Subject: A pool table for our farmhouse range

Hello,

We furnish barn conversions and country houses, and our customers keep asking for a proper pool table. Please design an 8-foot one with six drop pockets. It should look like old, weathered grey farmhouse furniture, with a sand-coloured playing surface. We expect to sell 300 a year and can pay 2,000 euros for each complete table.

It must suit league practice with 57.15 mm balls:
- playing area 2235 x 1118 mm, within 3 mm
- bed 743 to 787 mm above the floor
- cushion nose 35 to 37 mm above the bed
- pocket mouths 124 to 130 mm at the corners and 137 to 143 mm at the sides, with jaws at 142 and 103 degrees, within one degree
- no more than 0.76 mm of added sag under 890 N anywhere on the bed

Each pocket should hold at least five balls, to be lifted out by hand. A ball arriving at 4 m/s must drop and stay down.

People will sit on the long sides, so allow for 1,000 N at the outer edge, without tipping or damage. A 300 N push at rail height, in any direction, must not set the table rocking.

Some of these rooms are upstairs, so please keep the whole table under 500 kg. Two fitters bring it in and build it in one day with hand tools. Nothing they lift may weigh more than 90 kg. Old floors can be 5 mm out of level under the table, and the fitters must be able to correct that. The rooms are heated, and humidity swings between about 30 and 70 per cent over the year.

Kind regards

# The design

**What play and people ask of it**

League practice fixes the playing surface. The structure has three load cases: 890 N on the bed, 1,000 N on the outer edge of a long side, and a 300 N push. The table weighs about 440 kg, so each pedestal carries about 2.2 kN before anyone sits down.

**A flat bed that two people can carry**

1. **Slate, 25 mm thick.** A wooden board would be lighter and cheaper, but would move with the humidity. Slate of 38 mm would weigh about 320 kg instead of 210 kg and take the table to 550 kg, over the limit.

2. **Three slates of 804 x 1295 mm.** A single slate would weigh 210 kg. Each third weighs 70 kg, or about 77 kg with its backer, so two fitters can lift it. The backer is a 15 mm plywood border, 200 mm wide, glued underneath. It takes the cloth's staples and the pocket screws.

3. **A beech frame, deep where it spans.** Two long beams, 100 wide and 130 deep, cross 1,700 mm between the bolsters. With 445 N each at mid-span and 13 GPa for beech, they sag 445 x 1700³ / (48 x 13,000 x 18.3 million) = 0.19 mm, or twice that with the load over one beam. Beams 75 mm deep throughout would sag 1.0 mm and fail. They taper to 75 mm only at their seats, which keeps the bed low enough.

4. **A middle beam under each seam.** It is 120 x 60 mm and spans 820 mm. With all 890 N at its middle it sags 0.36 mm. The long beams add about 0.12 mm there.

5. **Sixteen levellers.** These M10 screws lift the slate 1.5 mm a turn and are turned from below. Two stand 30 mm either side of each seam, so neighbouring slates can be set flush. Twelve wood screws then hold the slates. Their 10 mm holes give a 6 mm screw 2 mm of play all round.

**Standing on two trestles**

6. **Two pedestals, not four legs.** Four 160 mm legs would rest their sideways stiffness on four narrow joints, all trued up on site. A trestle has a foot 1,020 mm long and arrives made up. Its bolster is as long, to reach the long beams near the slates' edges.

7. **Upright rods round each post.** A sitter hangs 642 mm outside the post's edge and puts up to 1.17 kN on one pedestal, a moment of 0.75 kN m. The weight above, about 2 kN on an 80 mm lever, holds back only 0.16 kN m, so the post's shoulder would open. Four Tr20 rods stand 222 mm off centre. The two on the far side take (0.75 - 0.16) / 0.302 = 2.0 kN between them.

8. **Two long rods between the posts.** Tr30 rods with nuts on both faces of each post fix the spacing. They are parallel, so they do little against lengthwise sway. That falls to the eight M10 bolts between bolsters and frame: 150 N x 0.65 m = 98 N m per pedestal, or 0.7 kN shared by two bolts, 140 mm from the other two. These bolts go up through the bolsters' thin tips, where a spanner reaches them on the finished table.

9. **Pine outside, beech inside.** The price decides this. Stained pine gives the weathered look without hardwood in the large sections; beech goes where stiffness counts.

**Rails that hold still when the ball hits**

10. **Each rail bolted to the slate in three places.** A loose rail deadens the rebound. The M10 bolts pull on steel plates, 70 x 25 mm, slotted into the pine. A sitter levers the rail over the slate's edge: 1,000 N x 78.5 / 20.5 = 3.8 kN. On one bolt alone, that is 2.3 MPa under its plate. C24 pine is rated at 2.5 MPa across the grain, or about 1.7 MPa with the usual safety factors, so at least two bolts must share the load.

11. **Cushion on a separate sub-rail.** The K-66 rubber needs a sloping seat, and the sub-rail gives it one without shaping the whole rail. It also closes the plate slots. A beech feather strip wedges the rail cloth in a groove behind the cushion.

12. **Room for the wood to move.** Bolt holes through the aprons are 10 mm for M8, and those through the bolsters are 13 mm for M10.

**Pockets that keep the ball**

13. **A liner that leans over the ball.** An upright wall would send a fast ball straight back. This rubber wall leans 35 degrees, touches the ball above its middle and turns it down. Its tail hangs 10 mm into the cup.

14. **One cup for all six pockets.** It is 141 mm wide inside and 100 mm deep outside, and holds six balls in two layers. Separate corner and side cups would need a second mould.

**Making 300 a year**

- Feet, posts, bolsters: pine glued up from boards, routed, drilled, stained and varnished, with the joints left bare.
- Frame beams: sawn, routed and drilled beech; the housings have round corners for the cutter.
- Rails, corner blocks, aprons: planed and routed pine. Sub-rails stay bare for glue.
- Backers: routed plywood.
- Cushions: rubber profile cut to length. Facings: 3 mm rubber sheet.
- Cloths: cut from the roll. Feather strips: ripped from beech.
- Liners: moulded EPDM, in a corner and a side version. Cups: injection-moulded HDPE with 1.5 degrees of draft.
- Corner plates: 2.5 mm steel, cut, bent and coated. Nut plates: sawn, tapped and zinc-plated bar.
- Sights: cut acrylic.
- Bought: slates ground and drilled to drawing, threaded rods, nuts, bolts, washers, screws, inserts, levellers, cross dowels, dowels, tacks, staples and wax.

**Building it in the room**

1. Before delivery, make up each pedestal: glue the tenons only, tighten the sunk nuts, then run the lock nuts against the wood.
2. Join the pedestals with the long rods.
3. Bolt up the frame, fit its inserts and levellers, and bolt it to the bolsters.
4. Lay, level and screw down the backed slates; wax the seams and screw heads.
5. Stretch and staple the bed cloth.
6. Build each rail with its sub-rail, cushion, facings and cloth.
7. Slide in the liners, join rails and corner blocks into a ring, then add aprons and corner plates.
8. Lower the ring, tighten the 18 rail bolts from below, and screw up the cups.

**Check against the brief**

- Playing area: met, 2236 x 1118 mm.
- Bed height: met, 766 mm. Nose: met, 36 mm.
- Pocket mouths and jaws: met, 127 and 140 mm; 142 and 103 degrees.
- Sag, 0.76 mm allowed: about 0.5 mm by hand sum at the middle of a seam, and 0.4 mm plus the slate's bending at a long side; to be tested at both.
- Five balls: met, six, lifted out from above.
- Ball at 4 m/s stays down: to be tested. Lively rubber may throw back harder shots; the liner then needs a deader grade.
- Sitter, tipping: met. 1,000 N x 212 mm outside the feet is 0.21 kN m, against 2.2 kN m from the weight.
- Sitter, damage: to be tested, above all over a side pocket, where the rail is cut away and jointed.
- 300 N push: the bolts are strong enough, at 0.35 kN each where an M10 bears over 10 kN; their inserts' hold and rocking are to be tested, lengthwise first.
- Under 500 kg: met, about 440 kg.
- 90 kg lift: met; the heaviest is a backed slate, about 77 kg.
- Two fitters, one day: to be tested.
- Floor 5 mm out: met. With the slate raised 5 mm, its screws keep 25 mm in the beams. Once the table is covered, it is levelled again with shims under the feet, which are not drawn; each end, about 220 kg, needs a jack.
- Humidity: not shown. The upright rods clamp 250 mm of pine across the grain. At 0.2% per 1% of moisture, a 7% swing moves it 3.5 mm and can slacken them. Stacked disc springs in deeper recesses, or access to the sunk nuts, must be worked out, then tested over a year. The frame will also creep a little under the slates.
- Weathered look: met with grey-stained pine, sand cloth and black rods.
- 2,000 euros: not costed; quotes are needed before release. Pine, one cup mould and mostly stock fastenings serve it.

design.py (build123d, millimetres) builds the pieces and their assembly, and ends with product, the parts list, where each made piece names the folder of its shop programs. Its other words: joins: how the copies of a body hold; order: each copy with the way it comes from, and how far; in_place: wound, tied or threaded where it sits; carries: the load of its use; yearly: how many are made in a year; spec: the ratings, loads, sizes and flows of such a product. Part 1 of 2:

FILE: design.py
from math import acos, atan2, cos, degrees, radians, sin, sqrt, tan

from build123d import *


FIT = 0.2  # play in wooden joints
EASE = 2  # radius of the eased edges

# Pedestals
PEDESTAL_X = 950
TIMBER_L, TIMBER_W = 1020, 200  # foot and bolster; like the post they are glued up from boards, drawn solid
FOOT_H, POST_H, BOLSTER_H, POST_W = 200, 280, 170, 160
OGEE = [(290, 0, 90), (380, 120, 130), (TIMBER_L / 2, 135, 35)]  # from the middle, from the post's shoulder, radius
RELIEF_L, RELIEF_H, RELIEF_RUN, RELIEF_R = 630, 60, 55, 90
TENON_W, TENON_L, MORTISE_DEPTH, MORTISE_CORNER_D = 75, 80, 82, 20
UPRIGHT_D, UPRIGHT_PITCH, UPRIGHT_L = 20, 4, 584  # Tr20x4
UPRIGHT_GRID = (140, 444)
UPRIGHT_HOLE_D, UPRIGHT_RECESS = 22, (45, 30)  # the rods run through to sunk nuts, which draw foot and bolster onto the post
ROD_D, ROD_PITCH, ROD_L, ROD_HOLE_D = 30, 6, 2160, 32  # Tr30x6
ROD_Z = (77, 197)  # above the foot
UPRIGHT_NUT, UPRIGHT_WASHER = (30, 22), (21, 37, 3)  # across flats, height; bore, outside, thickness
ROD_NUT, ROD_WASHER = (46, 45), (31, 56, 4)

# Frame
LONG_L, LONG_W, LONG_H, HAUNCH_X = 1936, 100, 130, (730, 840)  # long beams on edge; they taper to their seats on the bolsters
SUPPORT_W, BEAM_T = 180, 75  # BEAM_T: the frame's height above the bolsters
MIDDLE_W, MIDDLE_T, SEAT_L, SEAT_R = 120, 60, 40, 10
LONG_Y, SUPPORT_X = (TIMBER_L - LONG_W) / 2, (LONG_L + SUPPORT_W) / 2
SEAT_Y = LONG_Y - LONG_W / 2
MIDDLE_SCREW_GRID = (70, 2 * SEAT_Y + SEAT_L - 4)
FRAME_BOLT_GRID, FRAME_BOLT_GRIP, FRAME_RECESS_D = (140, 870), 30, 40  # up through the bolster's tips, where a spanner can always reach them
RECESS_D, LEVELLER_SINK = 32, 8  # counterbores for bolt heads and levellers
TIE_HOLE_D, TIE_SINK, TIE_HOLE_DEPTH = 14, 70, 75
TIE_NUT, TIE_NUT_IN = (20, 50, 25), 50  # across, length, thread from the inner end; from the beam's end
LEVELLER_Y, END_LEVELLER_Y = 480, 400
LEVELLERS = [(340, LEVELLER_Y), (470, LEVELLER_Y), (1090, END_LEVELLER_Y), (372, 0), (432, 0)]
SLATE_SCREWS = [(305, LEVELLER_Y), (505, LEVELLER_Y), (1125, END_LEVELLER_Y)]  # each in line with a leveller, so that it bends no slate across

# Bed
SLATE_L, SLATE_W, SLATE_T, DROP_R = 804, 1295, 25, 4
SLATE_CLEAR, SLATE_SEAT_D, SLATE_SINK, SLATE_HEAD = 10, 20, 10, (15, 3)  # flat seats let each screw lie 2 off its place
BACKER_T, BACKER_BORDER, BACKER_R = 15, 200, 20
BED_CORNER_R, BED_HOLE_D, BED_WRAP = 12, 14, 45
CLOTH = 1
FRAME_Z = FOOT_H + POST_H + BOLSTER_H
BACKER_Z = FRAME_Z + BEAM_T
BED_Z = BACKER_Z + BACKER_T + SLATE_T + CLOTH

# Rails: x runs along the rail, y outward from the cushion's nose, z up from the bed
HALF = 559  # half the playing width, and half of each rail's span
CUSHION_W, RAIL_W, RAIL_T, BLOCK_W = 51, 112, 43, 190
OUTER = CUSHION_W + RAIL_W
TONGUE_L, TONGUE_T, GROOVE_DEPTH = 10, 15, 10.5
JOINT_X = {"corner": HALF + OUTER - BLOCK_W, "tongue": HALF, "groove": HALF}
ENDS = {"Left": ("corner", "tongue"), "Right": ("groove", "corner"), "End": ("corner", "corner")}
SIGHT_D, SIGHT_T = 20, 2
SIGHTS = [(i * HALF / 2, CUSHION_W + RAIL_W / 2) for i in (-1, 0, 1)]
RAIL_BOLTS, RAIL_BOLT_HOLE = [(i * 370, 64) for i in (-1, 0, 1)], (11, 39)  # the bolt's tip stays clear when its domed washer and the cloth are squeezed flat
NUT_PLATE, NUT_PLATE_Z = (70, 25, 10), 22  # it clamps the wood below it to the slate
NUT_SLOT, NUT_SLOT_R = (80, 26, 10.5), 4  # cut from the rail's inner face, and shut by the sub-rail
DRAW_Y, DRAW_IN, DRAW_HOLE_D, DRAW_HOLE_DEPTH = 116, 30, 8.5, 55  # corner draw bolts
DRAW_SLOT, DRAW_SLOT_R = (105, 40, 32), 8
DRAW_NUT, DRAW_NUT_IN = (12, 30, 10), 38
DOWEL_D, DOWEL_L, DOWEL_Y = 10, 50, 140
SUBRAIL_DOWELS_X, SUBRAIL_DOWEL_Z, SUBRAIL_DOWEL_IN = (-440, -185, 185, 440), 15, 20

# Cushions
NOSE_H, NOSE_R = 36, 4  # the nose stands at 63% of the standard 57.15 pool ball
CROWN, TOE = (32, RAIL_T - CLOTH), (17, CLOTH)  # top and bottom of the rubber's seat
CUSHION_BACK = 30  # height of the K-66 profile, whose faces are drawn flat
STRIP_W, STRIP_H, STRIP_GRIP = 6, 8, 0.3  # feather strip's seat, and how far the strip squeezes the cloth
FACING_T, FACING_R, FACING_INSET, FOLD_R = 3, 1, 2, 2
PAD_BACK, CLOTH_TRIM = 90, 0.6  # how far back the cloth's form runs, and the bevel of its cut edge
CORNER_MOUTH, CORNER_JAW, SIDE_MOUTH, SIDE_JAW, JAW_LEAN = 127, 142, 140, 103, 14  # regulation pockets

# Pockets: y points out of the table, z = 0 is the top of the rails
POCKET_R, CORNER_OFFSET, SIDE_OFFSET = 56.5, 26, 57  # the cut in the wood, and its centre beyond the noses
HOOD_LEAN, HOOD_LAND, HOOD_R = 35, 3, 70  # wood and liner lean over the ball all round and turn it down
HOOD_H = HOOD_LAND + (HOOD_R - POCKET_R) / tan(radians(HOOD_LEAN))
LINER_WALL, TAIL_DEPTH, CORNER_TAIL, SIDE_TAIL = 4, 95, 150, 120  # the liner's tail hangs past the slate into the cup; its wraps
LIP_R, LIP_T, LIP_TIP_R = 75, 3, 10
BEAD_R, BEAD_W, BEAD_H, BEAD_TILT = 59, 22, 17, 12
CORNER_WRAP, SIDE_WRAP = 210, 190
TACK_IN, TACK_Z = 8, -36  # degrees from the wings' edges, and low, where the slate's edge keeps the ball off them
CUP_R, CUP_WALL, CUP_DEPTH, CUP_DRAFT, CUP_FLOOR_R, DRAIN_D = 73, 2.5, 100, 1.5, 15, 10  # six balls lie in two layers
FLANGE_R, FLANGE_T, FLANGE_WRAP = 88, 3, 160  # it clamps the bed cloth round the drop
CUP_SCREW_R, CUP_SCREW_ANGLE = 81, 70
BEAM_POCKET_R = FLANGE_R + 2

# Aprons
APRON_H, APRON_T, APRON_INSET = 135, 50, 10
APRON_FACE = OUTER - APRON_INSET
APRON_SHORT_OF = 52  # of the corner
APRON_BOLTS = {2 * HALF: (-850, -200, 200, 850), HALF: (-300, 300)}
APRON_GRIP, APRON_BORE_D, TRENCH_W, TRENCH_DEPTH = 24, 30, 120, 28
PLATE_W, PLATE_T, PLATE_GAP, PLATE_BOLT_IN, PLATE_BOLT_PITCH = 120, 2.5, 1, 90, 76

# Fastenings
M10_INSERT, M10_PILOT = (10, 16, 25), (14, 30)  # thread, outside, length; diameter in beech, depth
M8_INSERT, M8_PILOT = (8, 14, 20), (11, 26)
M8_CLEAR, M10_CLEAR = 10, 13  # wide, for the wood's movement and the play of the joints
M8_WASHER, M12_WASHER, TIMBER_WASHER, DOMED_WASHER = (8.4, 16, 1.6), (13, 24, 2.5), (9, 28, 3), (10.5, 36, 5)
SLATE_PILOT, MIDDLE_PILOT, CUP_PILOT_D = (4.2, 34), (3.5, 34), 2.8
MIDDLE_CLEAR, CUP_CLEAR, NUT_PLAY = 5.5, 5, 0.5
BED_STAPLES = [(x, 66) for x in range(-405, 406, 90)]  # a fitter staples twice as close
RAIL_STAPLES, STAPLE_WIRE = [(x, 36) for x in range(-468, 469, 104)], 0.5  # the outer ones hold the folds at the jaws

BASE = (Align.CENTER, Align.CENTER, Align.MIN)
HANG = (Align.CENTER, Align.CENTER, Align.MAX)
FLIP = Rot(180, 0, 0)


def both(*places):
    """The places, and the same turned half round the table."""
    return [Rot(0, 0, turn) * place for turn in (0, 180) for place in places]


def mirrored(points):
    """The points in all four quarters of the table."""
    return [Pos(p) for p in sorted({(i * x, j * y, 0) for x, y in points for i in (-1, 1) for j in (-1, 1)})]


def grid(size):
    return mirrored([(size[0] / 2, size[1] / 2)])


def on(places, spots):
    return [place * spot for place in places for spot in spots]


def local(place, spots, z=0):
    """Spots on the table as a piece at that place has them."""
    return [Pos(0, 0, z) * place.inverse() * spot for spot in spots]


def copies(places, piece, z=0, lift=0):
    """The piece at each place, raised by z in the table and by lift along its own axis."""
    return [Pos(0, 0, z) * place * Pos(0, 0, lift) * piece for place in places]


PEDESTALS = both(Pos(PEDESTAL_X, 0))
LONG_BEAMS = both(Pos(0, LONG_Y))
SUPPORT_BEAMS = both(Pos(SUPPORT_X, 0))
MIDDLE_BEAMS = both(Pos(SLATE_L / 2, 0))
END_SLATES = both(Pos(SLATE_L, 0))
FRAME_BOLTS = on(PEDESTALS, grid(FRAME_BOLT_GRID))
RAILS = {"Left": both(Pos(-HALF, HALF)), "Right": both(Pos(HALF, HALF)), "End": both(Rot(0, 0, -90) * Pos(0, 2 * HALF))}
ALL_RAILS = sum(RAILS.values(), [])
BED_HOLES = on(ALL_RAILS, [Pos(p) for p in RAIL_BOLTS])
CORNERS = both(Pos(2 * HALF, HALF), Pos(-2 * HALF, HALF) * Rot(0, 0, 90))
CORNER_POCKET = Pos(CORNER_OFFSET, CORNER_OFFSET) * Rot(0, 0, -45)
CORNER_POCKETS = on(CORNERS, [CORNER_POCKET])
SIDE_POCKETS = both(Pos(0, HALF + SIDE_OFFSET))
POCKETS = CORNER_POCKETS + SIDE_POCKETS
APRONS = {2 * HALF: both(Pos(0, HALF + APRON_FACE)), HALF: both(Rot(0, 0, -90) * Pos(0, 2 * HALF + APRON_FACE))}
APRON_SPOTS = [spot for half, xs in APRON_BOLTS.items() for spot in on(APRONS[half], [Pos(x, -APRON_T / 2) for x in xs])]
SUBRAIL_DOWELS = [Pos(x, CUSHION_W, SUBRAIL_DOWEL_Z) * Rot(90, 0, 0) for x in SUBRAIL_DOWELS_X]  # z points to the nose
TACKS = [place * Rot(0, 0, side * (wrap / 2 - TACK_IN)) * Pos(0, HOOD_R - LINER_WALL, TACK_Z) * Rot(90, 0, 0)
         for places, wrap in ((CORNER_POCKETS, CORNER_WRAP), (SIDE_POCKETS, SIDE_WRAP)) for place in places for side in (-1, 1)]
CUP_SCREWS = [Rot(0, 0, i * CUP_SCREW_ANGLE) * Pos(0, -CUP_SCREW_R) for i in (-1, 0, 1)]
PLATE_BOLTS = on([Pos(-PLATE_BOLT_IN, 0), Pos(0, -PLATE_BOLT_IN) * Rot(0, 0, -90)],
                 [Pos(0, 0, (side * PLATE_BOLT_PITCH - APRON_H) / 2) * Rot(-90, 0, 0) for side in (-1, 1)])


def bore(diameter, depth):
    """A blind hole into the face at the current locations."""
    Cylinder(diameter / 2, depth, align=HANG, mode=Mode.SUBTRACT)


def nut_seat(nut, height):
    """The hole for a cross dowel whose thread lies at that height inside the face."""
    return nut[0] + NUT_PLAY, height + nut[2]


# ---------------------------------------------------------------- pedestals

def trestle_profile(height, relieved):
    """Side view of foot or bolster, from the sole (y = 0) to the face that meets the post."""
    half = [(TIMBER_L / 2, 0, 0)] + [(x, height - drop, r) for x, drop, r in reversed(OGEE)]
    if relieved:
        half = [(RELIEF_L / 2 - RELIEF_RUN, RELIEF_H, RELIEF_R), (RELIEF_L / 2, 0, 0)] + half
    corners = half + [(-x, y, r) for x, y, r in reversed(half)]
    with BuildSketch() as profile:
        Polygon(*[corner[:2] for corner in corners], align=None)
        for x, y, r in corners:
            if r:
                fillet(profile.vertices().sort_by_distance((x, y, 0))[0], r)
    return profile.sketch


def trestle(height, relieved):
    with BuildPart() as timber:
        with BuildSketch(Plane.YZ):
            add(trestle_profile(height, relieved))
        extrude(amount=TIMBER_W / 2, both=True)
        sides = timber.faces().filter_by(Axis.X)
        fillet(sides.edges(), EASE)
        with Locations((0, 0, height)):
            Box(TENON_W + FIT, TENON_W + FIT, MORTISE_DEPTH, align=HANG, mode=Mode.SUBTRACT)
            with Locations(grid((TENON_W, TENON_W))):
                bore(MORTISE_CORNER_D, MORTISE_DEPTH)
        with Locations(on(grid(UPRIGHT_GRID), [FLIP])):
            CounterBoreHole(UPRIGHT_HOLE_D / 2, UPRIGHT_RECESS[0] / 2, UPRIGHT_RECESS[1] + relieved * RELIEF_H)
    return timber.part


def make_foot():
    return trestle(FOOT_H, relieved=True)


def make_bolster():
    """Drawn like the foot; it is fitted upside down."""
    with BuildPart() as bolster:
        add(trestle(BOLSTER_H, relieved=False))
        with Locations(on(grid(FRAME_BOLT_GRID), [Pos(0, 0, BOLSTER_H)])):
            CounterBoreHole(M10_CLEAR / 2, FRAME_RECESS_D / 2, BOLSTER_H - FRAME_BOLT_GRIP)
    return bolster.part


def make_post():
    with BuildPart() as post:
        Box(POST_W, POST_W, POST_H, align=BASE)
        fillet(post.edges().filter_by(Axis.Z), EASE)
        with Locations((0, 0, POST_H / 2)):
            Box(TENON_W, TENON_W, POST_H + 2 * TENON_L)
        with Locations([Pos(0, 0, z) * Rot(0, 90, 0) for z in ROD_Z]):
            Hole(ROD_HOLE_D / 2)
    return post.part


# ---------------------------------------------------------------- frame

def beam(place, blank):
    """A beam hanging from z = 0, with the holes and pocket clearances that fall on it."""
    with BuildPart() as drilled:
        add(blank)
        with Locations(local(place, mirrored(LEVELLERS))):
            CounterBoreHole(M10_PILOT[0] / 2, RECESS_D / 2, LEVELLER_SINK)
        with Locations(local(place, on(FRAME_BOLTS, [FLIP]), -BEAM_T)):
            bore(*M10_PILOT)
        with Locations(local(place, mirrored(SLATE_SCREWS))):
            bore(*SLATE_PILOT)
        with Locations(local(place, POCKETS)):
            Hole(BEAM_POCKET_R)
    return drilled.part


def long_profile():
    half = [(HAUNCH_X[0], -LONG_H), (HAUNCH_X[1], -BEAM_T), (LONG_L / 2, -BEAM_T), (LONG_L / 2, 0)]
    with BuildSketch() as profile:
        Polygon(*half, *[(-x, z) for x, z in reversed(half)], align=None)
        fillet([v for v in profile.vertices() if abs(v.X) < LONG_L / 2], 2 * SEAT_R)
    return Plane.XZ * profile.sketch


def middle_outline(play=0):
    with BuildSketch() as outline:
        RectangleRounded(MIDDLE_W + play, 2 * (SEAT_Y + SEAT_L) + play, SEAT_R)
    return outline.sketch


def make_long_beam():
    place = LONG_BEAMS[0]
    with BuildPart() as blank:
        extrude(long_profile(), LONG_W / 2, both=True)
    with BuildPart() as long_beam:
        add(beam(place, blank.part))
        with BuildSketch(*local(place, MIDDLE_BEAMS)):
            add(middle_outline(2 * FIT))
        extrude(amount=-MIDDLE_T, mode=Mode.SUBTRACT)
        with Locations(local(place, on(MIDDLE_BEAMS, grid(MIDDLE_SCREW_GRID)), -MIDDLE_T)):
            bore(*MIDDLE_PILOT)
        with Locations(both(Pos(LONG_L / 2 - TIE_NUT_IN, 0))):
            bore(*nut_seat(TIE_NUT, BEAM_T / 2))
        with Locations(both(Pos(LONG_L / 2, 0, -BEAM_T / 2) * Rot(0, 90, 0))):
            bore(TIE_HOLE_D, TIE_HOLE_DEPTH)
    return long_beam.part


def make_support_beam():
    with BuildPart() as blank:
        Box(SUPPORT_W, TIMBER_L, BEAM_T, align=HANG)
    with BuildPart() as support:
        add(beam(SUPPORT_BEAMS[0], blank.part))
        with Locations([Pos(SUPPORT_W / 2, y, -BEAM_T / 2) * Rot(0, 90, 0) for y in (-LONG_Y, LONG_Y)]):
            CounterBoreHole(TIE_HOLE_D / 2, RECESS_D / 2, TIE_SINK)
    return support.part


def make_middle_beam():
    with BuildPart() as middle:
        extrude(middle_outline(), -MIDDLE_T)
        with Locations(local(MIDDLE_BEAMS[0], mirrored(LEVELLERS))):
            CounterBoreHole(M10_PILOT[0] / 2, RECESS_D / 2, LEVELLER_SINK)
        with Locations(grid(MIDDLE_SCREW_GRID)):
            CounterSinkHole(MIDDLE_CLEAR / 2, MIDDLE_CLEAR, counter_sink_angle=90)
    return middle.part


# ---------------------------------------------------------------- bed

def bed_outline():
    """All three slates, with the six pocket cuts."""
    r = POCKET_R + CLOTH
    with BuildSketch() as outline:
        Rectangle(3 * SLATE_L, SLATE_W)
        with Locations(on(POCKETS, [Pos(0, r)])):
            SlotCenterToCenter(2 * r, 2 * r, rotation=90, mode=Mode.SUBTRACT)
        sharp = outline.edges().filter_by(GeomType.CIRCLE).vertices()
        fillet([v for v in outline.vertices() if v not in sharp], BED_CORNER_R)
    return outline.sketch


def bed_body(grow=0):
    """Slates and backers as the cloth covers them; z = 0 is the backers' underside."""
    with BuildPart() as body:
        with BuildSketch(Plane.XY.offset(-grow)):
            add(bed_outline())
            if grow:
                offset(amount=grow)
        extrude(amount=BACKER_T + SLATE_T + 2 * grow)
        fillet(body.edges().group_by(Axis.Z)[-1], DROP_R + grow)
    return body.part


def bed_layer(place, bottom, thickness):
    """One third of the bed's stone or board."""
    with BuildPart() as layer:
        add(place.inverse() * Pos(0, 0, -bottom) * bed_body())
        Box(SLATE_L, SLATE_W + 1, thickness, align=BASE, mode=Mode.INTERSECT)
        with Locations(local(place, BED_HOLES)):
            Hole(BED_HOLE_D / 2)
        with Locations(local(place, mirrored(SLATE_SCREWS), BACKER_T + SLATE_T - bottom)):
            CounterBoreHole(SLATE_CLEAR / 2, SLATE_SEAT_D / 2, SLATE_SINK)
    return layer.part


def backer(place):
    with BuildPart() as board:
        add(bed_layer(place, 0, BACKER_T))
        with BuildSketch():
            RectangleRounded(SLATE_L - 2 * BACKER_BORDER, SLATE_W - 2 * BACKER_BORDER, BACKER_R)
        extrude(amount=BACKER_T, mode=Mode.SUBTRACT)
        with Locations(local(place, on(POCKETS, CUP_SCREWS))):
            Hole(CUP_PILOT_D / 2)
    return board.part


def make_end_slate():
    return bed_layer(END_SLATES[0], BACKER_T, SLATE_T)


def make_middle_slate():
    return bed_layer(Pos(), BACKER_T, SLATE_T)


def make_end_backer():
    return backer(END_SLATES[0])


def make_middle_backer():
    return backer(Pos())


def bare_underside():
    """The part of the bed's underside that the cloth leaves free."""
    with BuildSketch() as bare:
        Rectangle(3 * SLATE_L - 2 * BED_WRAP, SLATE_W - 2 * BED_WRAP)
        with Locations(POCKETS):
            Circle(BEAM_POCKET_R - 1, mode=Mode.SUBTRACT)
        fillet(bare.vertices(), FOLD_R)
    return bare.sketch


def make_bed_cloth():
    with BuildPart() as cloth:
        add(bed_body(CLOTH))
        add(bed_body(), mode=Mode.SUBTRACT)
        extrude(bare_underside(), CLOTH, dir=(0, 0, -1), mode=Mode.SUBTRACT)
        with Locations(BED_HOLES):
            Hole(BED_HOLE_D / 2)
    return cloth.part


# ---------------------------------------------------------------- rails

def hood(inset=0):
    """A pocket's undercut in the wood, or with the wall as inset the liner's inside; z = 0 is the top of the rails."""
    r, rise, seam = HOOD_R - inset, HOOD_H + (BEAD_H if inset else 0), (0, 0, -90)
    with BuildPart() as room:
        with Locations((0, 0, -HOOD_H)):
            Cylinder(r, TAIL_DEPTH - HOOD_H, align=HANG, rotation=seam)
            Cone(r, r - rise * tan(radians(HOOD_LEAN)), rise, align=BASE, rotation=seam)
        if not inset:
            Cylinder(POCKET_R, HOOD_H, align=HANG, rotation=seam)
    return room.part


def rail(hand):
    place = RAILS[hand][0]
    ends = list(zip((-1, 1), ENDS[hand]))
    left, right = (side * JOINT_X[end] for side, end in ends)
    with BuildPart() as board:
        with Locations((left, CUSHION_W)):
            Box(right - left, RAIL_W, RAIL_T, align=Align.MIN)
        fillet(board.edges().filter_by(Axis.X).group_by(Axis.Y)[-1], EASE)
        for side, end in ends:
            x = side * JOINT_X[end]
            with Locations((x, CUSHION_W + RAIL_W / 2, RAIL_T / 2)):
                if end == "groove":
                    Box(2 * GROOVE_DEPTH, RAIL_W, TONGUE_T + FIT, mode=Mode.SUBTRACT)
                else:
                    Box(2 * TONGUE_L, RAIL_W, TONGUE_T)
            if end == "corner":
                with BuildSketch():
                    with Locations((x - side * (DRAW_IN + DRAW_SLOT[0] / 2), DRAW_Y)):
                        RectangleRounded(*DRAW_SLOT[:2], DRAW_SLOT_R)
                extrude(amount=DRAW_SLOT[2], mode=Mode.SUBTRACT)
                with Locations(Pos(x, DRAW_Y, RAIL_T / 2) * Rot(0, 90, 0)):
                    Cylinder(DRAW_HOLE_D / 2, 2 * DRAW_IN, mode=Mode.SUBTRACT)
            else:
                with Locations(Pos(x, DOWEL_Y, RAIL_T / 2) * Rot(0, 90, 0)):
                    Cylinder(DOWEL_D / 2, DOWEL_L + 2, mode=Mode.SUBTRACT)
        add(copies(local(place, POCKETS), hood(), RAIL_T), mode=Mode.SUBTRACT)
        with BuildSketch(Plane.XZ.offset(-CUSHION_W)):
            with Locations([(x, NUT_PLATE_Z + NUT_SLOT[2] / 2) for x, _ in RAIL_BOLTS]):
                RectangleRounded(NUT_SLOT[0], NUT_SLOT[2], NUT_SLOT_R)
        extrude(amount=-NUT_SLOT[1], mode=Mode.SUBTRACT)
        with Locations(SUBRAIL_DOWELS):
            bore(DOWEL_D, DOWEL_L - SUBRAIL_DOWEL_IN + 1)
        with Locations([(x, y, RAIL_T) for x, y in SIGHTS]):
            bore(SIGHT_D, SIGHT_T)
        with Locations([Pos(p) * FLIP for p in RAIL_BOLTS]):
            bore(*RAIL_BOLT_HOLE)
        with Locations(on(local(place, APRON_SPOTS), [FLIP])):
            bore(*M8_PILOT)
    return board.part


def make_left_rail():
    return rail("Left")


def make_right_rail():
    return rail("Right")

def make_end_rail():
    return rail("End")


def make_nut_plate():
    with BuildPart() as plate:
        Box(*NUT_PLATE, align=BASE)
        Hole(5)  # M10
    return plate.part


JOINT = OUTER - BLOCK_W
BLOCK_JOINTS = [Pos(JOINT, DRAW_Y, RAIL_T / 2), Pos(DRAW_Y, JOINT, RAIL_T / 2) * Rot(0, 0, 90)]  # x points into the block


def block_outline():
    """The origin is the corner of the playing area."""
    with BuildSketch() as outline:
        with Locations((OUTER, OUTER)):
            Rectangle(BLOCK_W, BLOCK_W, align=Align.MAX)
        fillet(outline.vertices().sort_by_distance((OUTER, OUTER, 0))[0], 1.5 * EASE)
        with Locations((CUSHION_W, CUSHION_W)):
            Rectangle(BLOCK_W, BLOCK_W, align=Align.MAX, mode=Mode.SUBTRACT)
        with Locations(CORNER_POCKET):
            Circle(POCKET_R, mode=Mode.SUBTRACT)
    return outline.sketch


def make_corner_block():
    with BuildPart() as block:
        extrude(block_outline(), RAIL_T, dir=(0, 0, 1))
        fillet([e for e in block.edges().filter_by(Plane.XY) if max(e.center().X, e.center().Y) > OUTER - EASE], EASE)
        with Locations(BLOCK_JOINTS):
            Box(2 * GROOVE_DEPTH, BLOCK_W, TONGUE_T + FIT, mode=Mode.SUBTRACT)
            with Locations(Rot(0, -90, 0)):
                bore(DRAW_HOLE_D, DRAW_HOLE_DEPTH)
            with Locations(Pos(DRAW_NUT_IN, 0, -RAIL_T / 2) * FLIP):
                bore(*nut_seat(DRAW_NUT, RAIL_T / 2))
        add(Pos(0, 0, RAIL_T) * CORNER_POCKET * hood(), mode=Mode.SUBTRACT)
    return block.part


def make_sight():
    with BuildPart() as sight:
        Cylinder((SIGHT_D - FIT) / 2, SIGHT_T, align=HANG)
    return sight.part


# ---------------------------------------------------------------- cushions

def jaw(side, end, depth):
    """The plane of a pocket's jaw, that deep under the cloth's face."""
    setback, angle = (CORNER_MOUTH / sqrt(2), CORNER_JAW) if end == "corner" else (SIDE_MOUTH / 2, SIDE_JAW)
    a, lean = radians(angle), radians(JAW_LEAN)
    normal = (side * sin(a) * cos(lean), cos(a) * cos(lean), -sin(lean))
    return Plane((side * (HALF - setback), 0, NOSE_H), x_dir=(cos(a), -side * sin(a), 0), z_dir=normal).offset(-depth)


def nose_section(*back):
    """A section that runs from the points at its back, top first, round the cushion's nose."""
    centre, r = Vector(NOSE_R, NOSE_H), NOSE_R - CLOTH
    top, bottom = Vector(back[0]) - centre, Vector(back[-1]) - centre
    start = degrees(atan2(top.Y, top.X) + acos(r / top.length))
    end = degrees(atan2(bottom.Y, bottom.X) - acos(r / bottom.length)) + 360
    with BuildSketch() as section:
        with BuildLine():
            nose = CenterArc(centre, r, start, end - start)
            Polyline(nose @ 0, *back, nose @ 1)
        make_face()
    return section.sketch


def between_jaws(section, hand, depth):
    with BuildPart() as length:
        with BuildSketch(Plane.YZ):
            add(section)
        extrude(amount=HALF + CUSHION_W, both=True)
        for side, end in zip((-1, 1), ENDS[hand]):
            split(bisect_by=jaw(side, end, depth), keep=Keep.BOTTOM)
    return length.part


def cushion_section():
    return nose_section(CROWN, Vector(CROWN) + (Vector(TOE) - Vector(CROWN)).normalized() * CUSHION_BACK)


def covered_section(back):
    """What the rail cloth wraps: rubber, sub-rail and feather strip."""
    return nose_section(CROWN, (back, CROWN[1]), (back, TOE[1]), TOE)


SUBRAIL_SECTION = [TOE, (CUSHION_W, TOE[1]), (CUSHION_W, CROWN[1]), CROWN]
STRIP_Y, STRIP_Z = CUSHION_W - CLOTH - STRIP_W, CROWN[1] - STRIP_H
STRIP_SECTION = [(STRIP_Y + y, STRIP_Z + z) for y, z in ((0, 0), (STRIP_W + STRIP_GRIP, 0), (STRIP_W + STRIP_GRIP, STRIP_H), (0, STRIP_H))]


def subrail(hand):
    with BuildSketch() as section:
        Polygon(*SUBRAIL_SECTION, align=None)
        with Locations((STRIP_Y, STRIP_Z - CLOTH)):
            Rectangle(STRIP_W + CLOTH, STRIP_H + CLOTH, align=Align.MIN, mode=Mode.SUBTRACT)
    with BuildPart() as wood:
        add(between_jaws(section.sketch, hand, CLOTH + FACING_T))
        with Locations(on(SUBRAIL_DOWELS, [FLIP])):
            bore(DOWEL_D, SUBRAIL_DOWEL_IN + 1)
    return wood.part


def feather_strip(hand):
    """It fills its groove from jaw to jaw."""
    with BuildSketch() as section:
        Polygon(*STRIP_SECTION, align=None)
    return between_jaws(section.sketch, hand, CLOTH + FACING_T)


def cushion(hand):
    return between_jaws(cushion_section(), hand, CLOTH + FACING_T)


def rail_pad(hand, grow=0):
    """The shape inside a rail cloth, run on behind the sub-rail; grown by the cloth, its outside."""
    with BuildSketch() as section:
        add(covered_section(PAD_BACK))
        if grow:
            offset(amount=grow, kind=Kind.INTERSECTION)
    with BuildPart() as pad:
        add(between_jaws(section.sketch, hand, CLOTH - grow))
        fillet([e for e in pad.edges() if abs(e.center().X) > HALF / 2 and e.center().Y < PAD_BACK - 1], FOLD_R + grow)
    return pad.part


def tucked_pad(hand):
    # From jaw to jaw the cloth's edge is wedged behind the feather strip; the groove leaves it room to go on under the strip, where it is not drawn
    with BuildSketch() as section:
        with Locations((CUSHION_W - CLOTH, STRIP_Z - CLOTH)):
            Rectangle(CUSHION_W, RAIL_T, align=Align.MIN)
    with BuildPart() as slit:
        add(between_jaws(section.sketch, hand, CLOTH + FACING_T))
        fillet(slit.edges(), FOLD_R)
    with BuildPart() as pad:
        add(rail_pad(hand))
        add(slit.part, mode=Mode.SUBTRACT)
    return pad.part


def rail_cloth(hand):
    with BuildPart() as cloth:
        add(rail_pad(hand, CLOTH))
        split(bisect_by=Plane.XZ.offset(-CUSHION_W), keep=Keep.TOP)
        chamfer(cloth.faces().sort_by(Axis.Y)[-1].edges(), CLOTH_TRIM)
        add(tucked_pad(hand), mode=Mode.SUBTRACT)
    return cloth.part


def facing_corners(end):
    """The outline on the jaw at the +x end of a rail, inside the cloth's folds."""
    plane, back = jaw(1, end, CLOTH + FACING_T / 2), CUSHION_W - CLOTH
    section = [(0, NOSE_H + 2), CROWN, (back, CROWN[1]), (back, TOE[1]), TOE]
    on_jaw = [plane.to_local_coords(plane.intersect(Axis((0, y, z), (1, 0, 0)))) for y, z in section]
    rim = Wire.make_polygon([(p.X, p.Y) for p in on_jaw]).offset_2d(-FACING_INSET)
    return [((edge @ 0).X, (edge @ 0).Y) for edge in rim.order_edges()]


def facing(end):
    with BuildPart() as pad:
        with BuildSketch() as outline:
            Polygon(*facing_corners(end), align=None)
            fillet(outline.vertices(), FACING_R)
        extrude(amount=FACING_T / 2, both=True)
    return pad.part


def facing_places(wanted):
    """At the -x end a facing is turned back to front."""
    return [place * jaw(side, end, CLOTH + FACING_T / 2).location * Rot(0, 0 if side > 0 else 180, 0)
            for hand in RAILS for place in RAILS[hand] for side, end in zip((-1, 1), ENDS[hand]) if (end == "corner") == (wanted == "corner")]


def make_left_subrail():
    return subrail("Left")


def make_right_subrail():
    return subrail("Right")


def make_end_subrail():
    return subrail("End")


def make_left_cushion():
    return cushion("Left")


def make_right_cushion():
    return cushion("Right")


def make_end_cushion():
    return cushion("End")


def make_left_cloth():
    return rail_cloth("Left")


def make_right_cloth():
    return rail_cloth("Right")


def make_end_cloth():
    return rail_cloth("End")


def make_corner_facing():
    return facing("corner")


def make_side_facing():
    return facing("tongue")


def make_left_feather_strip():
    return feather_strip("Left")


def make_right_feather_strip():
    return feather_strip("Right")


def make_end_feather_strip():
    return feather_strip("End")


# ---------------------------------------------------------------- pockets

def mouth(wrap):
    """The sector toward the table that a liner with that wrap leaves open."""
    reach, half = 2 * LIP_R, radians(wrap / 2)
    with BuildSketch() as sector:
        Polygon((0, 0), (-reach * sin(half), reach * cos(half)), (-reach, -reach), (reach, -reach), (reach * sin(half), reach * cos(half)), align=None)
    return sector.sketch


def pocket(wrap, tail):
    """The rubber liner: its lip lies on the rail, and its wall in the wood's undercut."""
    with BuildPart() as bead:  # leans, so that it is highest at the back and runs out toward the tips
        with BuildSketch(Plane.YZ):
            with Locations((-BEAD_R, 0)):
                Ellipse(BEAD_W / 2, BEAD_H)
        revolve()
    with BuildPart() as crest:
        add(Pos(0, 0, -BEAD_R * sin(radians(BEAD_TILT))) * Rot(BEAD_TILT, 0, 0) * bead.part)
        split(bisect_by=Plane.XY.offset(LIP_T / 2))
    with BuildPart() as lip:
        with BuildSketch() as flange:
            Circle(LIP_R)
            add(mouth(wrap), mode=Mode.SUBTRACT)
            fillet(flange.vertices().group_by(Axis.Y)[0], LIP_TIP_R)
        extrude(amount=LIP_T)
        fillet(lip.edges().group_by(Axis.Z)[-1], EASE)
        add(crest.part)
    with BuildPart() as liner:
        add([hood(), lip.part])
        add(hood(LINER_WALL), mode=Mode.SUBTRACT)
        extrude(mouth(wrap), TAIL_DEPTH, both=True, mode=Mode.SUBTRACT)
        extrude(Pos(0, 0, CLOTH - RAIL_T) * mouth(tail), TAIL_DEPTH, dir=(0, 0, -1), mode=Mode.SUBTRACT)  # the wings end above the bed
    return liner.part


def make_corner_pocket():
    return pocket(CORNER_WRAP, CORNER_TAIL)


def make_side_pocket():
    return pocket(SIDE_WRAP, SIDE_TAIL)


def cup_body(inset):
    """The cup's tapered outside, or with the wall as inset its inside; z = 0 is the rim."""
    r, depth = CUP_R - inset, CUP_DEPTH - inset
    with BuildPart() as body:
        Cone(r - depth * tan(radians(CUP_DRAFT)), r, depth, align=HANG, rotation=(0, 0, 90))
        fillet(body.edges().group_by(Axis.Z)[0], CUP_FLOOR_R - inset)
    return body.part


def make_pocket_cup():
    """It hangs by its flange under the backer, and fits all six pockets."""
    with BuildPart() as cup:
        with BuildSketch() as flange:
            Circle(FLANGE_R)
            add(mouth(360 - FLANGE_WRAP), mode=Mode.INTERSECT)
            fillet(flange.vertices().group_by(Axis.Y)[0], CUP_CLEAR)
        extrude(amount=-FLANGE_T)
        add(cup_body(0))
        add(cup_body(CUP_WALL), mode=Mode.SUBTRACT)
        Hole(DRAIN_D / 2)
        with Locations(CUP_SCREWS):
            Hole(CUP_CLEAR / 2)
    return cup.part


# ---------------------------------------------------------------- aprons

def apron(half):
    """y = 0 is the outer face, z = 0 the top edge."""
    corner = half + APRON_FACE
    with BuildPart() as board:
        Box(2 * (corner - APRON_SHORT_OF), APRON_T, APRON_H, align=(Align.CENTER, Align.MAX, Align.MAX))
        fillet(board.edges().filter_by(Axis.X).group_by(Axis.Y)[-1].sort_by(Axis.Z)[0], EASE)
        with Locations(both(Pos(corner, 0))):
            Box(2 * (PLATE_W + PLATE_GAP), 2 * PLATE_T, 2 * APRON_H, mode=Mode.SUBTRACT)
        with Locations(Pos(0, -PLATE_T, -APRON_H / 2) * Rot(-90, 0, 0)):
            with GridLocations(2 * (corner - PLATE_BOLT_IN), PLATE_BOLT_PITCH, 2, 2):
                bore(*M8_PILOT)
        with Locations([Pos(x, -APRON_T / 2, -APRON_H) * FLIP for x in APRON_BOLTS[half]]):
            CounterBoreHole(M8_CLEAR / 2, APRON_BORE_D / 2, APRON_H - APRON_GRIP)
    return board.part


def make_long_apron():
    with BuildPart() as board:
        add(apron(2 * HALF))
        with Locations((0, -APRON_T)):  # room for the side pocket
            Box(TRENCH_W, 2 * TRENCH_DEPTH, 2 * APRON_H, mode=Mode.SUBTRACT)
    return board.part


def make_short_apron():
    return apron(HALF)


def make_corner_plate():
    """The origin is the top of the outer corner."""
    with BuildPart() as plate:
        with BuildSketch() as angle:
            Rectangle(PLATE_W, PLATE_W, align=Align.MAX)
            with Locations((-PLATE_T, -PLATE_T)):
                Rectangle(PLATE_W, PLATE_W, align=Align.MAX, mode=Mode.SUBTRACT)
            fillet(angle.vertices().sort_by_distance((0, 0, 0))[1], PLATE_T)
            fillet(angle.vertices().sort_by_distance((0, 0, 0))[0], 2 * PLATE_T)
        extrude(amount=-APRON_H)
        with Locations(PLATE_BOLTS):
            bore(M8_CLEAR, PLATE_T)
    return plate.part


# ---------------------------------------------------------------- bought parts

def threaded_rod(d, pitch, length):
    """ISO 2904 trapezoidal thread: one turn is cut, and its skin is repeated along the rod."""
    clearance = 0.25 if pitch < 6 else 0.5
    root, middle, crest, flank = d / 2 - pitch / 2 - clearance, d / 2 - pitch / 4, d / 2 + 0.5, tan(radians(15))
    with BuildPart() as groove:
        with BuildLine():
            Helix(pitch, pitch, d / 2)
        with BuildSketch(Plane.XZ):
            corners = ((root, -1), (crest, -1), (crest, 1), (root, 1))
            Polygon(*[(r, side * (pitch / 4 + (r - middle) * flank)) for r, side in corners], align=None)
        sweep(is_frenet=True)
    with BuildPart() as turn:
        Cylinder(d / 2, pitch, align=BASE)
        with Locations([(0, 0, i * pitch) for i in (-1, 0, 1)]):
            add(groove.part, mode=Mode.SUBTRACT)
    bottom, top = turn.faces().filter_by(Plane.XY).sort_by(Axis.Z)
    skin = [face for face in turn.faces() if face not in (bottom, top)]
    steps = [Pos(0, 0, z - length / 2) for z in range(0, length, pitch)]
    return Solid(Shell([steps[0] * bottom, steps[-1] * top] + [step * face for step in steps for face in skin]))


def staple(length):
    """The crown's outer face is at z = 0."""
    with BuildPart() as wire:
        Box(10, 1.2, length, align=HANG)
        with Locations((0, 0, -STAPLE_WIRE)):
            Box(10 - 2 * STAPLE_WIRE, 1.2, length, align=HANG, mode=Mode.SUBTRACT)
    return wire.part


def hexagon(across_flats, height):
    with BuildPart() as prism:
        Cylinder(across_flats / sqrt(3), height, align=BASE)
        chamfer(prism.edges().filter_by(GeomType.CIRCLE), across_flats / 16)
        with BuildSketch():
            RegularPolygon(across_flats / 2, 6, major_radius=False)
        extrude(amount=height, mode=Mode.INTERSECT)
    return prism.part


def nut(d, across_flats, height):
    with BuildPart() as body:
        add(hexagon(across_flats, height))
        Hole(d / 2)
    return body.part


def washer(inside, outside, thickness):
    with BuildPart() as ring:
        Cylinder(outside / 2, thickness, align=BASE)
        Hole(inside / 2)
    return ring.part


def insert_nut(d, outside, length):
    with BuildPart() as sleeve:
        Cylinder(outside / 2, length, align=HANG)
        Hole(d / 2)
    return sleeve.part


def hex_bolt(d, length, across_flats, head):
    with BuildPart() as bolt:
        add(hexagon(across_flats, head))
        Cylinder(d / 2, length, align=HANG)
    return bolt.part


def socket(across_flats, z, depth):
    with BuildPart() as key:
        with BuildSketch(Plane.XY.offset(z)):
            RegularPolygon(across_flats / 2, 6, major_radius=False)
        extrude(amount=depth, both=True)
    return key.part


def m8_cap_screw(length):
    with BuildPart() as screw:
        Cylinder(6.5, 8, align=BASE)
        fillet(screw.edges().sort_by(Axis.Z)[-1], 0.8)
        Cylinder(4, length, align=HANG)
        add(socket(6, 8, 4), mode=Mode.SUBTRACT)
    return screw.part


def wood_screw(d, length):
    with BuildPart() as screw:
        with BuildSketch(Plane.XZ):
            Polygon((0, 0), (d, 0), (d / 2, -d / 2), (d / 2, d - length), (0.3, -length), (0, -length), align=None)
        revolve()
    return screw.part


def flat_headed(d, length, head_d, head):
    """A tack, or a screw whose head bears on a flat face."""
    with BuildPart() as pin:
        with BuildSketch(Plane.XZ):
            Polygon((0, head), (head_d / 2, head), (head_d / 2, 0), (d / 2, 0), (d / 2, d - length), (0.3, -length), (0, -length), align=None)
        revolve()
    return pin.part


def pan_screw():
    with BuildPart() as screw:
        add(flat_headed(4.2, 16, 8, 3.5))
        chamfer(screw.edges().sort_by(Axis.Z)[-1], 1.4)
    return screw.part


def cross_dowel(d, across, length, inner):
    """The thread lies along x; the inner end points to -z."""
    with BuildPart() as barrel:
        with Locations((0, 0, -inner)):
            Cylinder(across / 2, length, align=BASE)
        with Locations(Rot(0, 90, 0)):
            Hole(d / 2)
    return barrel.part


def make_leveller():
    with BuildPart() as screw:
        Cylinder(15, 4, align=HANG)
        Cylinder(5, 75, align=HANG)
        add(socket(5, -75, 5), mode=Mode.SUBTRACT)
    return screw.part


def make_dowel():
    with BuildPart() as dowel:
        Cylinder((DOWEL_D - 0.1) / 2, DOWEL_L)
        chamfer(dowel.edges().filter_by(GeomType.CIRCLE), 1)
    return dowel.part


def make_wax_plug():
    with BuildPart() as plug:
        Cylinder(SLATE_SEAT_D / 2, SLATE_SINK - SLATE_HEAD[1], align=HANG)
    return plug.part


UPRIGHTS = on(PEDESTALS, grid(UPRIGHT_GRID))
UPRIGHT_SEATS = [place * seat for seat in (Pos(0, 0, FOOT_H), Pos(0, 0, FOOT_H + POST_H) * FLIP,  # lock nuts, then the sunk nuts
                                           Pos(0, 0, RELIEF_H + UPRIGHT_RECESS[1]) * FLIP, Pos(0, 0, FRAME_Z - UPRIGHT_RECESS[1])) for place in UPRIGHTS]
RODS = [Pos(0, 0, z) * Rot(0, 90, 0) for z in ROD_Z]
ROD_SEATS = [seat for turn in (180, 0) for seat in on(on(PEDESTALS, [Rot(0, 0, turn) * Pos(POST_W / 2, 0)]), RODS)]
TIES = on(SUPPORT_BEAMS, [Pos(0, y, -BEAM_T / 2) for y in (-LONG_Y, LONG_Y)])
TIE_SEATS = on(TIES, [Pos(SUPPORT_W / 2 - TIE_SINK, 0) * Rot(0, 90, 0)])
DRAWS = on(CORNERS, BLOCK_JOINTS)
DRAW_SEATS = on(DRAWS, [Pos(-DRAW_IN, 0) * Rot(0, -90, 0)])
PLATES = on(CORNERS, [Pos(APRON_FACE, APRON_FACE)])
PLATE_SEATS = on(PLATES, PLATE_BOLTS)
DOWELS = on(RAILS["Left"], [Pos(HALF, DOWEL_Y, RAIL_T / 2) * Rot(0, 90, 0)]) + on(on(ALL_RAILS, SUBRAIL_DOWELS), [Pos(0, 0, SUBRAIL_DOWEL_IN - DOWEL_L / 2)])

if __name__ == "__main__":
    m10_insert, m8_insert, m8_washer = insert_nut(*M10_INSERT), insert_nut(*M8_INSERT), washer(*M8_WASHER)
    under_rails, under_aprons, under_frame = on(BED_HOLES, [FLIP]), on(APRON_SPOTS, [FLIP]), on(FRAME_BOLTS, [FLIP])
    assembly = Compound(children=[
        *copies(PEDESTALS, make_foot()),  # Foot
        *copies(PEDESTALS, make_post(), FOOT_H),  # Post
        *copies(on(PEDESTALS, [FLIP]), make_bolster(), FRAME_Z),  # Bolster
        *copies(UPRIGHTS, threaded_rod(UPRIGHT_D, UPRIGHT_PITCH, UPRIGHT_L), (RELIEF_H + FRAME_Z) / 2),  # Upright rod
        *copies(UPRIGHT_SEATS, washer(*UPRIGHT_WASHER)),  # Upright washer
        *copies(UPRIGHT_SEATS, nut(UPRIGHT_D, *UPRIGHT_NUT), lift=UPRIGHT_WASHER[2]),  # Upright nut
        *copies(RODS, threaded_rod(ROD_D, ROD_PITCH, ROD_L), FOOT_H),  # Long rod
        *copies(ROD_SEATS, washer(*ROD_WASHER), FOOT_H),  # Rod washer
        *copies(on(ROD_SEATS, [Rot(0, 0, 30)]), nut(ROD_D, *ROD_NUT), FOOT_H, ROD_WASHER[2]),  # Rod nut
        *copies(LONG_BEAMS, make_long_beam(), BACKER_Z),  # Long beam
        *copies(SUPPORT_BEAMS, make_support_beam(), BACKER_Z),  # Support beam
        *copies(MIDDLE_BEAMS, make_middle_beam(), BACKER_Z),  # Middle beam
        *copies(on(TIES, [Pos(NUT_PLAY / 2 - SUPPORT_W / 2 - TIE_NUT_IN, 0)]), cross_dowel(12, *TIE_NUT), BACKER_Z),  # Tie nut
        *copies(TIE_SEATS, washer(*M12_WASHER), BACKER_Z),  # Tie washer
        *copies(TIE_SEATS, hex_bolt(12, 180, 18, 7.5), BACKER_Z, M12_WASHER[2]),  # Tie bolt
        *copies(on(MIDDLE_BEAMS, grid(MIDDLE_SCREW_GRID)), wood_screw(5, 90), BACKER_Z, -0.5),  # Beam screw
        *copies(under_frame, m10_insert, FRAME_Z),  # Beam insert

        *copies(under_frame, washer(*DOMED_WASHER), FRAME_Z - FRAME_BOLT_GRIP),  # Frame washer
        *copies(under_frame, hex_bolt(10, 60, 16, 6.4), FRAME_Z - FRAME_BOLT_GRIP, DOMED_WASHER[2]),  # Frame bolt
        *copies(mirrored(LEVELLERS), m10_insert, BACKER_Z - LEVELLER_SINK),  # Leveller insert
        *copies(mirrored(LEVELLERS), make_leveller(), BACKER_Z),  # Leveller
        *copies(END_SLATES, make_end_backer(), BACKER_Z),  # End backer
        Pos(0, 0, BACKER_Z) * make_middle_backer(),  # Middle backer-1
        *copies(END_SLATES, make_end_slate(), BACKER_Z + BACKER_T),  # End slate
        Pos(0, 0, BACKER_Z + BACKER_T) * make_middle_slate(),  # Middle slate-1
        *copies(mirrored(SLATE_SCREWS), flat_headed(6, 60, *SLATE_HEAD), BED_Z - CLOTH - SLATE_SINK),  # Slate screw
        *copies(mirrored(SLATE_SCREWS), make_wax_plug(), BED_Z - CLOTH),  # Wax plug
        Pos(0, 0, BACKER_Z) * make_bed_cloth(),  # Bed cloth-1
        *copies(on(ALL_RAILS, [Pos(p) * FLIP for p in BED_STAPLES]), staple(14), BACKER_Z - CLOTH, STAPLE_WIRE),  # Bed staple
        *copies(RAILS["Left"], make_left_rail(), BED_Z),  # Left rail
        *copies(RAILS["Right"], make_right_rail(), BED_Z),  # Right rail
        *copies(RAILS["End"], make_end_rail(), BED_Z),  # End rail
        *copies(RAILS["Left"], make_left_subrail(), BED_Z),  # Left subrail
        *copies(RAILS["Right"], make_right_subrail(), BED_Z),  # Right subrail
        *copies(RAILS["End"], make_end_subrail(), BED_Z),  # End subrail
        *copies(RAILS["Left"], make_left_cushion(), BED_Z),  # Left cushion
        *copies(RAILS["Right"], make_right_cushion(), BED_Z),  # Right cushion
        *copies(RAILS["End"], make_end_cushion(), BED_Z),  # End cushion
        *copies(RAILS["Left"], make_left_cloth(), BED_Z),  # Left cloth
        *copies(RAILS["Right"], make_right_cloth(), BED_Z),  # Right cloth
        *copies(RAILS["End"], make_end_cloth(), BED_Z),  # End cloth
        *copies(on(ALL_RAILS, [Pos(p) * FLIP for p in RAIL_STAPLES]), staple(14), BED_Z),  # Rail staple
        *copies(facing_places("corner"), make_corner_facing(), BED_Z),  # Corner facing
        *copies(facing_places("side"), make_side_facing(), BED_Z),  # Side facing
        *copies(RAILS["Left"], make_left_feather_strip(), BED_Z),  # Left feather strip
        *copies(RAILS["Right"], make_right_feather_strip(), BED_Z),  # Right feather strip
        *copies(RAILS["End"], make_end_feather_strip(), BED_Z),  # End feather strip
        *copies(on(ALL_RAILS, [Pos(p) for p in SIGHTS]), make_sight(), BED_Z + RAIL_T),  # Sight
        *copies(CORNERS, make_corner_block(), BED_Z),  # Corner block
        *copies(DOWELS, make_dowel(), BED_Z),  # Dowel
        *copies(on(DRAWS, [Pos(DRAW_NUT_IN - NUT_PLAY / 2, 0) * FLIP]), cross_dowel(8, *DRAW_NUT), BED_Z),  # Draw nut
        *copies(DRAW_SEATS, m8_washer, BED_Z),  # Draw washer
        *copies(DRAW_SEATS, m8_cap_screw(80), BED_Z, M8_WASHER[2]),  # Draw bolt
        *copies(BED_HOLES, make_nut_plate(), BED_Z + NUT_PLATE_Z),  # Nut plate
        *copies(under_rails, washer(*DOMED_WASHER), BACKER_Z - CLOTH),  # Rail washer
        *copies(under_rails, hex_bolt(10, 80, 16, 6.4), BACKER_Z - CLOTH, DOMED_WASHER[2]),  # Rail bolt
        *copies(APRONS[2 * HALF], make_long_apron(), BED_Z),  # Long apron
        *copies(APRONS[HALF], make_short_apron(), BED_Z),  # Short apron
        *copies(under_aprons, m8_insert, BED_Z),  # Apron insert
        *copies(under_aprons, washer(*TIMBER_WASHER), BED_Z - APRON_GRIP),  # Apron washer
        *copies(under_aprons, hex_bolt(8, 40, 13, 5.3), BED_Z - APRON_GRIP, TIMBER_WASHER[2]),  # Apron bolt
        *copies(PLATES, make_corner_plate(), BED_Z),  # Corner plate
        *copies(PLATE_SEATS, m8_insert, BED_Z, -PLATE_T),  # Plate insert
        *copies(PLATE_SEATS, m8_washer, BED_Z),  # Plate washer
        *copies(PLATE_SEATS, m8_cap_screw(25), BED_Z, M8_WASHER[2]),  # Plate bolt
        *copies(CORNER_POCKETS, make_corner_pocket(), BED_Z + RAIL_T),  # Corner pocket
        *copies(SIDE_POCKETS, make_side_pocket(), BED_Z + RAIL_T),  # Side pocket
        *copies(TACKS, flat_headed(2, 20, 8, 0.6), BED_Z + RAIL_T),  # Pocket tack
        *copies(POCKETS, make_pocket_cup(), BACKER_Z - CLOTH),  # Pocket cup
        *copies(on(on(POCKETS, CUP_SCREWS), [FLIP]), pan_screw(), BACKER_Z - CLOTH - FLANGE_T),  # Pocket screw
    ])


# ---------------------------------------------------------------- the product

STAIN = "#9a8068 pine"
SAND, BLACK = "#dcc8c4 fabric", "blackened steel"
PLATED, BLACKENED = {"finish": "zinc steel", "material": "mild steel S235"}, {"finish": BLACK, "material": "steel C45"}
STONE = {"finish": "#4a4d50 slate", "material": "slate", "grams": 70000}
X, Z, BELOW = [1, 0, 0], [0, 0, 1], [0, 0, -1]


def names(piece, first, last=None):
    return [f"{piece}-{n}" for n in range(first, (last or first) + 1)]


def made(material, finish, *pieces):
    return {piece: {"folder": piece.lower().replace(" ", "_"), "material": material, "finish": finish} for piece in pieces}


def bought(name, *pieces, **more):
    return {piece: {"bought": name, **more} for piece in pieces}


def thread(male, d, pitch, start, end, axis=Z):
    return {"male": male, "d": d, "pitch": pitch, "from": [start * a for a in axis], "to": [end * a for a in axis]}


def insert_threads(size, pitch):
    return [thread(False, size[0], pitch, 0, -size[2]), thread(True, size[1], -4, 0, -size[2])]


def put(pieces, way, travel):
    return {"put": pieces, "from": list(way), "travel": travel}


def way_of(place, axis=Z):
    return [round(v, 6) for v in (place * Pos(*axis)).position - place.position]


def each_way(piece, places, travel, first=1):
    """One step for all copies that come in from the same direction."""
    ways = {}
    for n, place in enumerate(places, first):
        ways.setdefault(tuple(way_of(place)), []).append(f"{piece}-{n}")
    return [put(group, way, travel) for way, group in ways.items()]


def pedestal_steps(n):
    # The sunk nuts are tightened first; the lock nuts are then run out against the wood
    low, high, below, above = ((4 * n - 3 + 8 * level, 4 * n + 8 * level) for level in range(4))
    return [
        {"group": f"uprights {n}", "steps": [
            {"put": names("Upright rod", *low)},
            put(names("Upright nut", *low), BELOW, 170), put(names("Upright nut", *high), Z, 200)]},
        {"group": f"pedestal {n}", "steps": [
            {"put": names("Foot", n)}, put(names("Post", n), Z, 90), put(names("Upright washer", *low), Z, 10),
            put([f"@uprights {n}"], Z, 150), put(names("Upright washer", *high), Z, 180), put(names("Bolster", n), Z, 180),
            put(names("Upright washer", *below), BELOW, 100), put(names("Upright nut", *below), BELOW, 100),
            put(names("Upright washer", *above), Z, 40), put(names("Upright nut", *above), Z, 40)]}]


def facings_of(n):
    """The facings of the nth rail."""
    return [f"Corner facing-{n}", f"Side facing-{n}"] if n <= 4 else names("Corner facing", 2 * n - 5, 2 * n - 4)


RAIL_COPIES = [(n, hand, k) for n, (hand, k) in enumerate([(hand, k) for hand in RAILS for k in (1, 2)], 1)]


def dowels_of(n):
    """The dowels between the nth rail and its sub-rail."""
    return names("Dowel", 4 * n - 1, 4 * n + 2)


def rail_steps(n, hand, k):
    inward, along = way_of(ALL_RAILS[n - 1], [0, -1, 0]), way_of(ALL_RAILS[n - 1], X)
    middle = [put(names("Dowel", k), along, 60), put(names("Side pocket", k), along, 90)] if hand == "Left" else []
    inserts = [f"Apron insert-{i}" for i, spot in enumerate(local(ALL_RAILS[n - 1], APRON_SPOTS), 1)
               if abs(spot.position.X) < HALF and 0 < spot.position.Y < OUTER]
    return {"group": f"{hand} rail {k}", "steps": [
        {"put": [f"{hand} rail-{k}"]}, put(inserts, BELOW, 30), put(names("Sight", 3 * n - 2, 3 * n), Z, 5),
        put(names("Nut plate", 3 * n - 2, 3 * n) + dowels_of(n), inward, 40), put([f"{hand} subrail-{k}"], inward, 30),
        put([f"{hand} cushion-{k}"], inward, 10), put(facings_of(n), inward, 60),
        # The strip is tapped in on the cloth's edge while the rest lies back over the rail; that is then pulled over strip and nose, and stapled
        {"put": [f"{hand} cloth-{k}"], "in_place": "wound"}, put([f"{hand} feather strip-{k}"], Z, 10),
        put(names("Rail staple", 10 * n - 9, 10 * n), BELOW, 15), *middle]}


def rail_joins(n, hand, k):
    wood, under, rubber = f"{hand} rail-{k}", f"{hand} subrail-{k}", f"{hand} cushion-{k}"
    return [[under, wood, "glue"], [rubber, under, "glue"],
            *[[dowel, side, "glue"] for dowel in dowels_of(n) for side in (wood, under)],
            *[[pad, end, "glue"] for pad in facings_of(n) for end in (rubber, under)],
            *[[sight, wood, "glue"] for sight in names("Sight", 3 * n - 2, 3 * n)]]


def corner_steps(n):
    return {"group": f"corner {n}", "steps": [
        {"put": names("Corner block", n)}, put(names("Corner pocket", n), way_of(CORNER_POCKETS[n - 1], [0, -1, 0]), 130)]}


SLATES = [("End slate-2", "End backer-2"), ("Middle slate-1", "Middle backer-1"), ("End slate-1", "End backer-1")]

product = {
    "name": "8-foot slate pool table on trestle pedestals",
    "yearly": 300,
    "pieces": {
        **made("pine", STAIN, "Foot", "Post", "Bolster", "Left rail", "Right rail", "End rail", "Corner block", "Long apron", "Short apron"),
        **made("beech", "beech", "Long beam", "Support beam", "Middle beam", "Left feather strip", "Right feather strip", "End feather strip"),
        **made("pine", "pine", "Left subrail", "Right subrail", "End subrail"),
        **made("plywood", "plywood", "End backer", "Middle backer"),
        **made("fabric", SAND, "Bed cloth", "Left cloth", "Right cloth", "End cloth"),  # wool and nylon, cut flat from the roll
        **made("rubber NR", "#c8b0a0 rubber", "Left cushion", "Right cushion", "End cushion"),
        **made("rubber CR", "black rubber", "Corner facing", "Side facing"),
        **made("rubber EPDM", "black rubber", "Corner pocket", "Side pocket"),
        **made("HDPE", "black plastic", "Pocket cup"),
        **made("mild steel S235", "zinc steel", "Nut plate"),
        **made("acrylic", "#a9a6ae plastic", "Sight"),
        **made("steel DC01", "#2e2c33 paint", "Corner plate"),
        **bought("ground billiard slate 804 x 1295 x 25, end piece, cut and drilled to drawing", "End slate", **STONE),
        **bought("ground billiard slate 804 x 1295 x 25, middle piece, cut and drilled to drawing", "Middle slate", **STONE),
